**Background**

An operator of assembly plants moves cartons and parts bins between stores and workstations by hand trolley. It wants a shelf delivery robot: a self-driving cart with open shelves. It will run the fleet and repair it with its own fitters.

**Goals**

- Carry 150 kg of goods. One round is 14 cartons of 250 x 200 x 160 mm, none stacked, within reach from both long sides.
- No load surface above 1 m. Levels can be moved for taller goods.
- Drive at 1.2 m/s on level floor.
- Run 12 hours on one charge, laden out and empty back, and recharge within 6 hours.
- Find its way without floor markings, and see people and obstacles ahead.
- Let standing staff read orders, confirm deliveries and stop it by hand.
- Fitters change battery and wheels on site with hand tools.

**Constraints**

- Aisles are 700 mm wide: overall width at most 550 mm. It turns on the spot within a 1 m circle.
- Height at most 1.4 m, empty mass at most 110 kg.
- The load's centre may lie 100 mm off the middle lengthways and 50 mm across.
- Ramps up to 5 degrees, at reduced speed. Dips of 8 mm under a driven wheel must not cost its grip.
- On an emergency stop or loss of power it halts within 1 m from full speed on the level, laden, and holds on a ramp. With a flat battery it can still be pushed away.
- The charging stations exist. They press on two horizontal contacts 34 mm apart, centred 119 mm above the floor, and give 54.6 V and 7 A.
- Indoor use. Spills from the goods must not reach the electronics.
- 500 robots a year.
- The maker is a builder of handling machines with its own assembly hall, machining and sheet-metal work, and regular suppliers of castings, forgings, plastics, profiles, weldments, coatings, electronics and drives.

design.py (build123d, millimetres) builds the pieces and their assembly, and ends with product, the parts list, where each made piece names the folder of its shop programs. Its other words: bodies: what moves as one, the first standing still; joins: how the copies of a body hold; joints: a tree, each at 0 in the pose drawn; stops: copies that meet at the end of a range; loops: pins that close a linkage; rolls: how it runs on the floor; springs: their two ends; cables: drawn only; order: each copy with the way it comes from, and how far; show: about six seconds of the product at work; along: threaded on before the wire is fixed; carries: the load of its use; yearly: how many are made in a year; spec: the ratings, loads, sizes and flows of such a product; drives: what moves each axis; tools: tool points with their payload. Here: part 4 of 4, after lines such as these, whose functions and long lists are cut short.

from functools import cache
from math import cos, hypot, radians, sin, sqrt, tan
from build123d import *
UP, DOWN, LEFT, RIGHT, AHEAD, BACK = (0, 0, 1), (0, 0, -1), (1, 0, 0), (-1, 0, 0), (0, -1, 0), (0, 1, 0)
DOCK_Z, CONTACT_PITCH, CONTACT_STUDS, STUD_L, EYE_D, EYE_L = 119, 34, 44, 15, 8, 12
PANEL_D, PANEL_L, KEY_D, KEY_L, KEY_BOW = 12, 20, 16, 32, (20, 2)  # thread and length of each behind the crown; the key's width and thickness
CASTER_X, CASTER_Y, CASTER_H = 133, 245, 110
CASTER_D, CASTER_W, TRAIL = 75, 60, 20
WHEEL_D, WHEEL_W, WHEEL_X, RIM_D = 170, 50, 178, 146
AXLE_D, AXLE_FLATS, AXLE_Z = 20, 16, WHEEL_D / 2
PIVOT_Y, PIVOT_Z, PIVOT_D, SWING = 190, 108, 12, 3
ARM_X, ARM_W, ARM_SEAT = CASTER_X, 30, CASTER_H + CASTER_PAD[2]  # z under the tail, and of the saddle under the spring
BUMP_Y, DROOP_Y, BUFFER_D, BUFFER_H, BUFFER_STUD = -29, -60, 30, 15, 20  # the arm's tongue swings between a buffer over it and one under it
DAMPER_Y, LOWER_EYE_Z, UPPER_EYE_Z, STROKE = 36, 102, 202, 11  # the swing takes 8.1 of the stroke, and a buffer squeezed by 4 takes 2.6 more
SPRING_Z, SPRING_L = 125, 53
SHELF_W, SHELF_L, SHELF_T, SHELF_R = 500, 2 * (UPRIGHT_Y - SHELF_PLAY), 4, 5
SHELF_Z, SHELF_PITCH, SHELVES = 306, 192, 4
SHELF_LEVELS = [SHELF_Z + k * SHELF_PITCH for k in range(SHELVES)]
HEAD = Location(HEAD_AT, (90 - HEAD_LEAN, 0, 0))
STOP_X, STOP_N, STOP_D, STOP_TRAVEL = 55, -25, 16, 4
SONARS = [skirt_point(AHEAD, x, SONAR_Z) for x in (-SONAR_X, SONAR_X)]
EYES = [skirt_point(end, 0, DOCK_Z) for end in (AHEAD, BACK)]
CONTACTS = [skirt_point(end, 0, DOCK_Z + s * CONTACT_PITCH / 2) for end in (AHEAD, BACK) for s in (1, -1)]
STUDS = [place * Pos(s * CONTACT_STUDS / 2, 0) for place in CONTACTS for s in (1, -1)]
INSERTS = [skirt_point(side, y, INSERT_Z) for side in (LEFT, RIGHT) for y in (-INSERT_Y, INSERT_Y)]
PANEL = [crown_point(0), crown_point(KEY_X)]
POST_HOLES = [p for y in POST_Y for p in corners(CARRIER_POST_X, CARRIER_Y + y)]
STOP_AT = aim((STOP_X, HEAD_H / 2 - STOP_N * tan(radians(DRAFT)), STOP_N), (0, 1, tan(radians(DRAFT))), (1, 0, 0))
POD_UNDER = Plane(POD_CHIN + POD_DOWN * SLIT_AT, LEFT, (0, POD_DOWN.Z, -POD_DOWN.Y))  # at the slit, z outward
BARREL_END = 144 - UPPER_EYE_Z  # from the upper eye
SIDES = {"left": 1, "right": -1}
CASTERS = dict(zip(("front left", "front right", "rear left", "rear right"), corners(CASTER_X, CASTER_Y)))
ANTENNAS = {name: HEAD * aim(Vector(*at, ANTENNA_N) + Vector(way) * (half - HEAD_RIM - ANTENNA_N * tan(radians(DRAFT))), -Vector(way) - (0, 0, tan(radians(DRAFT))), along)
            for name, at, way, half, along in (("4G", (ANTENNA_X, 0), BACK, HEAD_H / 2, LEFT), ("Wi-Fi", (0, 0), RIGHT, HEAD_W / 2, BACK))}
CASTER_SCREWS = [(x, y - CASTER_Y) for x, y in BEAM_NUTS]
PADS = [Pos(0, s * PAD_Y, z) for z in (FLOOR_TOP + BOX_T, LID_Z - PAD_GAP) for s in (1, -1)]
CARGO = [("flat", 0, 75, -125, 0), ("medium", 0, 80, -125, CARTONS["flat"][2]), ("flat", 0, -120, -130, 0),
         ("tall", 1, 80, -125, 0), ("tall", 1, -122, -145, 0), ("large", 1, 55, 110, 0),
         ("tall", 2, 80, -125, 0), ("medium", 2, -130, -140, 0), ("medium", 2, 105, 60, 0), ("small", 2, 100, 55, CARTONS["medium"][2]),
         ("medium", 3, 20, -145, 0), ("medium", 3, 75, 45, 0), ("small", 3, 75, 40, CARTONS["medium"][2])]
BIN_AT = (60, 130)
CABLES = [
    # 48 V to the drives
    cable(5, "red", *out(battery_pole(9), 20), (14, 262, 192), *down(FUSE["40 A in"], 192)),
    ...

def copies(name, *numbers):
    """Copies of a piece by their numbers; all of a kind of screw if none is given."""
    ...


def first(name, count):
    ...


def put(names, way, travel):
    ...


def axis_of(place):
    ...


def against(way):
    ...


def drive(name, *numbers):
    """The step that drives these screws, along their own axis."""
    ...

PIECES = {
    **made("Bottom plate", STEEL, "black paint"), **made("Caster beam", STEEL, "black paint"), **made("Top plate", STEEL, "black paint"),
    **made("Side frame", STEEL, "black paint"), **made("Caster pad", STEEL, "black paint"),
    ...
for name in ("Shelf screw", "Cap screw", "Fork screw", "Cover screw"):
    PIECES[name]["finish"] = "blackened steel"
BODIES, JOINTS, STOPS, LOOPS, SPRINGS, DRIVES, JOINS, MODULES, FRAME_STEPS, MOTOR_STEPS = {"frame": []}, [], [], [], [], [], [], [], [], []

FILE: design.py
for n, (side, s) in enumerate(SIDES.items(), 1):
    x, outward, pair, four = s * ARM_X, (s, 0, 0), (2 * n - 1, 2 * n), range(4 * n - 3, 4 * n + 1)
    fork_dowels, pad_dowels, frame_dowels = copies("Dowel", *pair), copies("Dowel", *(k + 4 for k in pair)), copies("Dowel", *range(3 * n + 6, 3 * n + 9))
    nuts = copies("Weld nut", *(k + len(CASTER_SCREWS) for k in four))
    fixed, turning = [f"Motor stator-{n}", f"Motor brake-{n}"], [f"Motor rotor-{n}", f"Motor tyre-{n}", f"Brake lining-{n}", *copies("Motor bearing", *pair)]
    BODIES |= {
        f"{side} arm": [f"Swing arm-{n}", f"Axle cap-{n}", *fixed, f"Damper pin-{n}", f"Damper clip-{n}", *copies("Pivot bush", *pair), *copies("Cap screw", *four),
                        f"Caster pad-{n}", *pad_dowels, *copies("Pad screw", *pair), f"Caster plate-{n + 2}", *copies("Rear caster screw", *four)],
        f"{side} wheel": turning,
        f"{side} damper": [f"Damper barrel-{n}", f"Preload nut-{n}", f"Damper spring-{n}"],
        f"{side} rod": [f"Damper rod-{n}"]}
    JOINTS += [
        {"name": f"{side} suspension", "type": "hinge", "on": "frame", "moves": f"{side} arm", "at": [x, PIVOT_Y, PIVOT_Z], "axis": LEFT, "range": [-SWING, SWING], "holds_by": "load"},
        {"name": f"{side} wheel", "type": "hinge", "on": f"{side} arm", "moves": f"{side} wheel", "at": [s * WHEEL_X, 0, AXLE_Z], "axis": LEFT},
        {"name": f"{side} damper swing", "type": "hinge", "on": "frame", "moves": f"{side} damper", "at": [x, DAMPER_Y, UPPER_EYE_Z], "axis": LEFT, "range": [-3, 3]},
        {"name": f"{side} damper stroke", "type": "slide", "on": f"{side} damper", "moves": f"{side} rod", "at": [x, DAMPER_Y, UPPER_EYE_Z + BARREL_END], "axis": UP, "range": [-STROKE, STROKE]}]
    # The floor under wheel and caster sets the rocker's angle, and it reaches a buffer only on a high sill or when lifted
    STOPS += [{"joint": f"{side} suspension", "at": at, "between": [f"Swing arm-{n}", f"Buffer-{k}"]} for at, k in zip((-SWING, SWING), pair)]
    LOOPS += [{"between": [f"{side} rod", f"{side} arm"], "at": [x, DAMPER_Y, LOWER_EYE_Z], "axis": LEFT}]
    SPRINGS += [{"copy": f"Damper spring-{n}", "from": [f"{side} rod", [x, DAMPER_Y, SPRING_Z]], "to": [f"{side} damper", [x, DAMPER_Y, SPRING_Z + SPRING_L]]}]
    DRIVES += [{"joint": f"{side} wheel", "by": [f"Motor stator-{n}", f"Motor rotor-{n}"], "rated": 20, "peak": 40, "speed": 810, "brake": True}]
    JOINS += [*([name, f"Swing arm-{n}", "press"] for name in copies("Pivot bush", *pair) + pad_dowels), *([name, f"Pivot fork-{n}", "press"] for name in fork_dowels),
              *([name, f"Side frame-{n}", "press"] for name in frame_dowels), *([name, f"Side frame-{n}", "weld"] for name in nuts),
              [f"Pivot clip-{n}", f"Pivot pin-{n}", "snap"], *([f"Damper clip-{k}", f"Damper pin-{k}", "snap"] for k in (n, n + 2))]
    MODULES += [
        {"group": f"{side} damper unit", "steps": [{"put": [f"Damper barrel-{n}", f"Damper rod-{n}"]}, put(f"Damper spring-{n}", UP, 90), put(f"Preload nut-{n}", UP, 35)]},
        {"group": f"{side} drive", "steps": [
            {"put": [f"Swing arm-{n}"]}, put(f"Pivot bush-{pair[0]}", LEFT, 15), put(f"Pivot bush-{pair[1]}", RIGHT, 15),
            put(pad_dowels, DOWN, 12), put(f"Caster pad-{n}", DOWN, 12), drive("Pad screw", *pair),
            put(f"Pivot fork-{n}", DOWN, 40), put(fork_dowels, DOWN, 12), put(f"Pivot pin-{n}", against(outward), 65), put(f"Pivot clip-{n}", BACK, 16),
            put(f"@{side} damper unit", UP, 30), put(f"Damper pin-{n}", against(outward), 40), put(f"Damper clip-{n}", BACK, 12)]},
        put(f"Buffer-{pair[1]}", UP, BUFFER_STUD + 4), put(f"@{side} drive", UP, 50), drive("Fork screw", *four),
        put([f"Caster {part}-{n + 2}" for part in ("plate", "fork", "wheels")], DOWN, 50), drive("Rear caster screw", *four)]
    FRAME_STEPS += [
        {"group": f"{side} frame", "steps": [
            {"put": [f"Side frame-{n}"]}, put(nuts, DOWN, 5), put(frame_dowels, UP, 12), put(f"Stop post-{n}", DOWN, 10), drive("Stop post screw", n),
            put(f"Buffer-{pair[0]}", DOWN, BUFFER_STUD + 4), put(f"Damper mount-{n}", DOWN, 10), drive("Mount screw", *pair)]},
        put(f"@{side} frame", UP, 130)]
    MOTOR_STEPS += [
        put(f"Damper pin-{n + 2}", against(outward), 40), put(f"Damper clip-{n + 2}", BACK, 12),
        put(fixed + turning, DOWN, 100), put(f"Axle cap-{n}", DOWN, 25), drive("Cap screw", *four)]
for n, ((name, (x, y)), on) in enumerate(zip(CASTERS.items(), ("frame", "frame", "left arm", "right arm")), 1):
    BODIES |= {f"{name} fork": [f"Caster fork-{n}"], f"{name} wheels": [f"Caster wheels-{n}"]}
    JOINTS += [{"name": f"{name} swivel", "type": "hinge", "on": on, "moves": f"{name} fork", "at": [x, y, CASTER_H - 20], "axis": UP},
               {"name": f"{name} caster", "type": "hinge", "on": f"{name} fork", "moves": f"{name} wheels", "at": [x, y - TRAIL, CASTER_D / 2], "axis": LEFT}]
STOP_WAY, SCREEN_WAY = axis_of(HEAD * STOP_AT), axis_of(HEAD)
BODIES["stop button"] = ["Stop button-1"]
# The button latches inside its bought body and lets go with a twist; only its stroke is a joint
JOINTS += [{"name": "stop", "type": "slide", "on": "frame", "moves": "stop button", "at": list((HEAD * STOP_AT).position), "axis": STOP_WAY,
            "range": [-STOP_TRAVEL, 0], "holds_by": ["Stop button-1", "Stop body-1"]}]
STOPS += [{"joint": "stop", "at": at, "between": ["Stop button-1", "Stop body-1"]} for at in (-STOP_TRAVEL, 0)]

CARRIED = [["Computer-1", "Router-1", "Controller board-1"], ["Servo driver-1", "Fuse holder-1", "Contactor-1", "Power board-1"]]
UNIT_FIXINGS, BOARD_FIXINGS = (range(1, 7), range(7, 15)), (range(1, 5), range(5, 9))  # nose, tail
UNIT_STANDOFFS = [copies("Unit standoff", *numbers) for numbers in UNIT_FIXINGS]
BOARD_STANDOFFS = [copies("Board standoff", *numbers) for numbers in BOARD_FIXINGS]
CARGO_NAMES = [f"{kind.title()} carton-{sum(c[0] == kind for c in CARGO[:k + 1])}" for k, (kind, *_) in enumerate(CARGO)]
JOINS += [
    # Standoffs and studs are self-clinching: pressed in, the sheet flows into their undercut
    *([post, f"Carrier-{k + 1}", "press"] for k in range(2) for post in UNIT_STANDOFFS[k] + BOARD_STANDOFFS[k]),
    *([f"Contact stud-{k + 1}", f"Dock contact-{k // 2 + 1}", "press"] for k in range(len(STUDS))),
    *([name, "Base skirt-1", "snap"] for name in first("Side insert", 4)), *([name, "Top plate-1", "snap"] for name in [*first("Grommet", 2), "Lidar seal-1"]),
    ["Loom grip-1", "Head bracket-1", "snap"], ["Battery plug-1", "Battery-1", "press"], *([name, "Deck cover-1", "press"] for name in first("Deck plug", 4)),
    *([name, "Base skirt-1", "glue"] for name in first("Skirt clip", 4)),
    *([name, "Caster beam-1", "weld"] for name in first("Weld nut", len(CASTER_SCREWS))),
    *([name, "Base skirt-1", "snap"] for name in first("Ultrasonic sensor", 2) + first("Dock eye", 2)),
    # The inserts are knurled and melted in
    *([name, "Head shell-1", "press"] for name in first("Head insert", 4)), *([name, "Camera pod-1", "press"] for name in first("Pod insert", 2)),
    # Strips, holders, pads, seal, screen, antennas and windows stick by adhesive tape
    *([f"Light strip-{k + 1}", ("Front upright-1", "Rear upright-1")[k // 2], "glue"] for k in range(4)),
    *([name, "Battery box-1", "glue"] for name in first("Cable holder", 4)),
    *([f"Battery pad-{k + 1}", ("Battery box-1", "Battery lid-1")[k // 2], "glue"] for k in range(len(PADS))),
    ["Touchscreen-1", "Head shell-1", "glue"], ["Lid seal-1", "Battery lid-1", "glue"], *([name, "Head shell-1", "glue"] for name in first("Antenna", 2)),
    ["Front window-1", "Camera pod-1", "glue"], ["Slit window-1", "Camera pod-1", "glue"], ["Bin-1", "Shelf-1", "rests"], ["Bin-2", "Bin-1", "rests"],
    *([name, CARGO_NAMES[k - 1] if CARGO[k][4] else f"Shelf-{CARGO[k][1] + 1}", "rests"] for k, name in enumerate(CARGO_NAMES))]

ORDER = [
    {"put": ["Bottom plate-1"]}, put("Speaker-1", UP, 20), drive("Speaker screw"),
    {"group": "beam", "steps": [{"put": ["Caster beam-1"]}, put(first("Weld nut", len(CASTER_SCREWS)), UP, 5)]}, put("@beam", UP, 30), drive("Beam screw"),
    *(put([f"Caster plate-{n}", f"Caster fork-{n}", f"Caster wheels-{n}"], DOWN, 50) for n in (1, 2)), drive("Caster screw"),
    put(first("Carrier post", len(POST_HOLES)), UP, 20), drive("Post screw"), put("Reserve battery-1", UP, 20), drive("Reserve screw"),
    *MODULES, *FRAME_STEPS, drive("Frame screw"), *MOTOR_STEPS,
    {"group": "box", "steps": [{"put": ["Battery box-1"]}, put(first("Battery pad", 2), UP, 130),
                               *(put(copies("Cable holder", 2 * n - 1, 2 * n), (s, 0, 0), 35) for n, s in enumerate(SIDES.values(), 1))]},
    put("@box", UP, 140), drive("Box screw"),
    *(step for k, units in enumerate(CARRIED) for step in (
        {"group": f"carrier {k + 1}", "steps": [
            {"put": [f"Carrier-{k + 1}"]}, put(UNIT_STANDOFFS[k] + BOARD_STANDOFFS[k], DOWN, 10), put(units, UP, 10),
            drive("Unit screw", *UNIT_FIXINGS[k]), drive("Board screw", *BOARD_FIXINGS[k])]},
        put(f"@carrier {k + 1}", UP, 110))), drive("Carrier screw"),
    # The base is wired here, from above and in plain sight
    {"group": "lidar", "steps": [{"put": ["Lidar bracket-1"]}, put("Lidar-1", UP, 50), drive("Lidar screw")]},
    {"group": "top", "steps": [{"put": ["Top plate-1"]}, put([*first("Grommet", 2), "Lidar seal-1"], UP, 10), put("@lidar", DOWN, 40), drive("Cradle screw")]},
    put("@top", UP, 60), drive("Top screw"),
    *({"group": f"contact {k + 1}", "steps": [{"put": [f"Dock contact-{k + 1}"]}, put(copies("Contact stud", 2 * k + 1, 2 * k + 2), axis_of(place), 15)]} for k, place in enumerate(CONTACTS)),
    {"group": "crown", "steps": [
        {"put": ["Base crown-1"]}, *(step for place, name, nut, length in zip(PANEL, ("Charge socket-1", "Key switch-1"), ("Panel nut-1", "Key nut-1"), (PANEL_L, KEY_L))
                                     for step in (put(name, axis_of(place), length + 5), put(nut, against(axis_of(place)), length)))]},
    put("@crown", UP, 70), drive("Crown screw"),
    {"group": "skirt", "steps": [
        {"put": ["Base skirt-1"]}, put(first("Skirt clip", 4), DOWN, 30), *(put(f"Side insert-{k + 1}", axis_of(place), 10) for k, place in enumerate(INSERTS)),
        put(first("Ultrasonic sensor", 2), axis_of(SONARS[0]), 22), *(put(f"Dock eye-{k + 1}", axis_of(place), 16) for k, place in enumerate(EYES)),
        *(put(f"@contact {k + 1}", axis_of(place), 15) for k, place in enumerate(CONTACTS)),
        *(put(copies(name, *range(count * k + 1, count * (k + 1) + 1)), against(axis_of(place)), STUD_L) for k, place in enumerate(EYES)
          for name, count in (("Contact bush", 4), ("Contact lug", 2), ("Contact washer", 4), ("Contact nut", 4)))]},
    put("@skirt", DOWN, 200), drive("Skirt screw"), put(first("Deck spacer", 4), UP, 20),
    {"group": "rack", "steps": [
        {"put": ["Deck plate-1"]}, put(["Front upright-1", "Rear upright-1"], UP, 30), drive("Upright screw"), put(["Rack coupler-1", "Power coupler-1", "Light coupler-1"], DOWN, 10), drive("Coupler screw"),
        *(put(f"Light strip-{k + 1}", way, 12) for k, way in enumerate((RIGHT, LEFT, LEFT, RIGHT))), put(first("Diffuser", 4), UP, 790)]},
    put("@rack", UP, 40), drive("Deck screw"), put("Deck cover-1", UP, 820), drive("Cover screw"), put(first("Deck plug", 4), UP, 6),
    put("Battery-1", UP, 190), put("Battery plug-1", UP, 45),
    {"group": "lid", "steps": [{"put": ["Battery lid-1"]}, put([*copies("Battery pad", 3, 4), "Lid seal-1"], DOWN, 10)]}, put("@lid", UP, 70), drive("Lid screw"),
    put("Deck hatch-1", UP, 10), drive("Hatch screw"),
    *(step for k, way in enumerate((BACK, AHEAD)) for step in (
        put(copies("Shelf bracket", *range(SHELVES * k + 1, SHELVES * (k + 1) + 1)), way, 10), drive("Shelf screw", *range(32 * k + 1, 32 * k + 33)))),
    *(step for k in range(SHELVES) for step in ({"put": [f"Shelf-{k + 1}"], "path": [[0, 0, 22], [480, 0, 0]]}, drive("Ledge screw", *range(4 * k + 1, 4 * k + 5)))),
    {"group": "cameras", "steps": [{"put": ["Camera bracket-1"]}, put("Colour camera-1", BACK, 14), drive("Colour screw"),
                                   put("Depth camera-1", POD_UNDER.z_dir, 10), drive("Depth screw")]},
    {"group": "pod", "steps": [{"put": ["Camera pod-1"]}, put(first("Pod insert", 2), BACK, 12), put("Front window-1", AHEAD, 10), put("Slit window-1", BACK, 55),
                               put("@cameras", BACK, 60), drive("Camera screw")]},
    put("@pod", AHEAD, 30), drive("Pod screw"), put("Head bracket-1", UP, 20), drive("Foot screw"), put("Loom grip-1", UP, 12),
    {"group": "head", "steps": [
        {"put": ["Head shell-1"]}, put(first("Head insert", 4), against(SCREEN_WAY), 12), put("Touchscreen-1", SCREEN_WAY, 15),
        put(["Stop body-1", "Stop button-1"], STOP_WAY, 36), put("Stop nut-1", against(STOP_WAY), 32),
        put("Display board-1", against(SCREEN_WAY), 40), drive("Display screw"), *(put(f"Antenna-{k}", axis_of(place), 5) for k, place in enumerate(ANTENNAS.values(), 1))]},
    put("@head", SCREEN_WAY, 40), drive("Head screw"), put("Head back-1", BACK, 70), drive("Back screw"), put("Rear cap-1", UP, 25), drive("Tongue screw"),
    *({"put": [name], "path": [[0, 0, 18], [450 if x > 0 else -450, 0, 0]]}
      for name, x in (*zip(CARGO_NAMES, (c[2] for c in CARGO)), ("Bin-1", BIN_AT[0]), ("Bin-2", BIN_AT[0])))]

PAYLOADS = (60, 45, 45, 30)  # kg, from the lowest shelf up, but never more than 150 in all
SWIVELS = [f"{name} swivel" for name in CASTERS]

product = {
    "name": "Shelf delivery robot",
    "yearly": 500,
    "pieces": PIECES,
    "bodies": BODIES,
    "joins": JOINS,
    "joints": JOINTS,
    "stops": STOPS,
    "loops": LOOPS,
    "springs": SPRINGS,
    "drives": DRIVES,
    "rolls": {"along": AHEAD, "wheels": [*([f"{side} wheel", f"Motor tyre-{n}"] for n, side in enumerate(SIDES, 1)),
                                         *([f"{name} caster", f"Caster wheels-{n}"] for n, name in enumerate(CASTERS, 1))]},
    "tools": [{"on": f"Shelf-{k + 1}", "at": [0, 0, z], "payload_kg": PAYLOADS[k]} for k, z in enumerate(SHELF_LEVELS)],
    "carries": [{"on": [f"Shelf-{k + 1}"], "newtons": round(9.81 * kg)} for k, kg in enumerate(PAYLOADS)],
    "cables": CABLES,
    "order": ORDER,
    "show": [
        {"light": True, "seconds": 0.5},
        {"move": {"roll": 60, **{name: 180 for name in SWIVELS}}, "seconds": 0.9},
        {"move": {"roll": 1100}, "seconds": 3},
        {"move": {"roll": 1200}, "seconds": 1},
        {"move": {"stop": -STOP_TRAVEL}, "seconds": 0.3}],
    "spec": {"size": [SHELF_W, 740, 1240], "grams": 90000, "volts": 48, "watts": 103, "run_hours": 12},
}
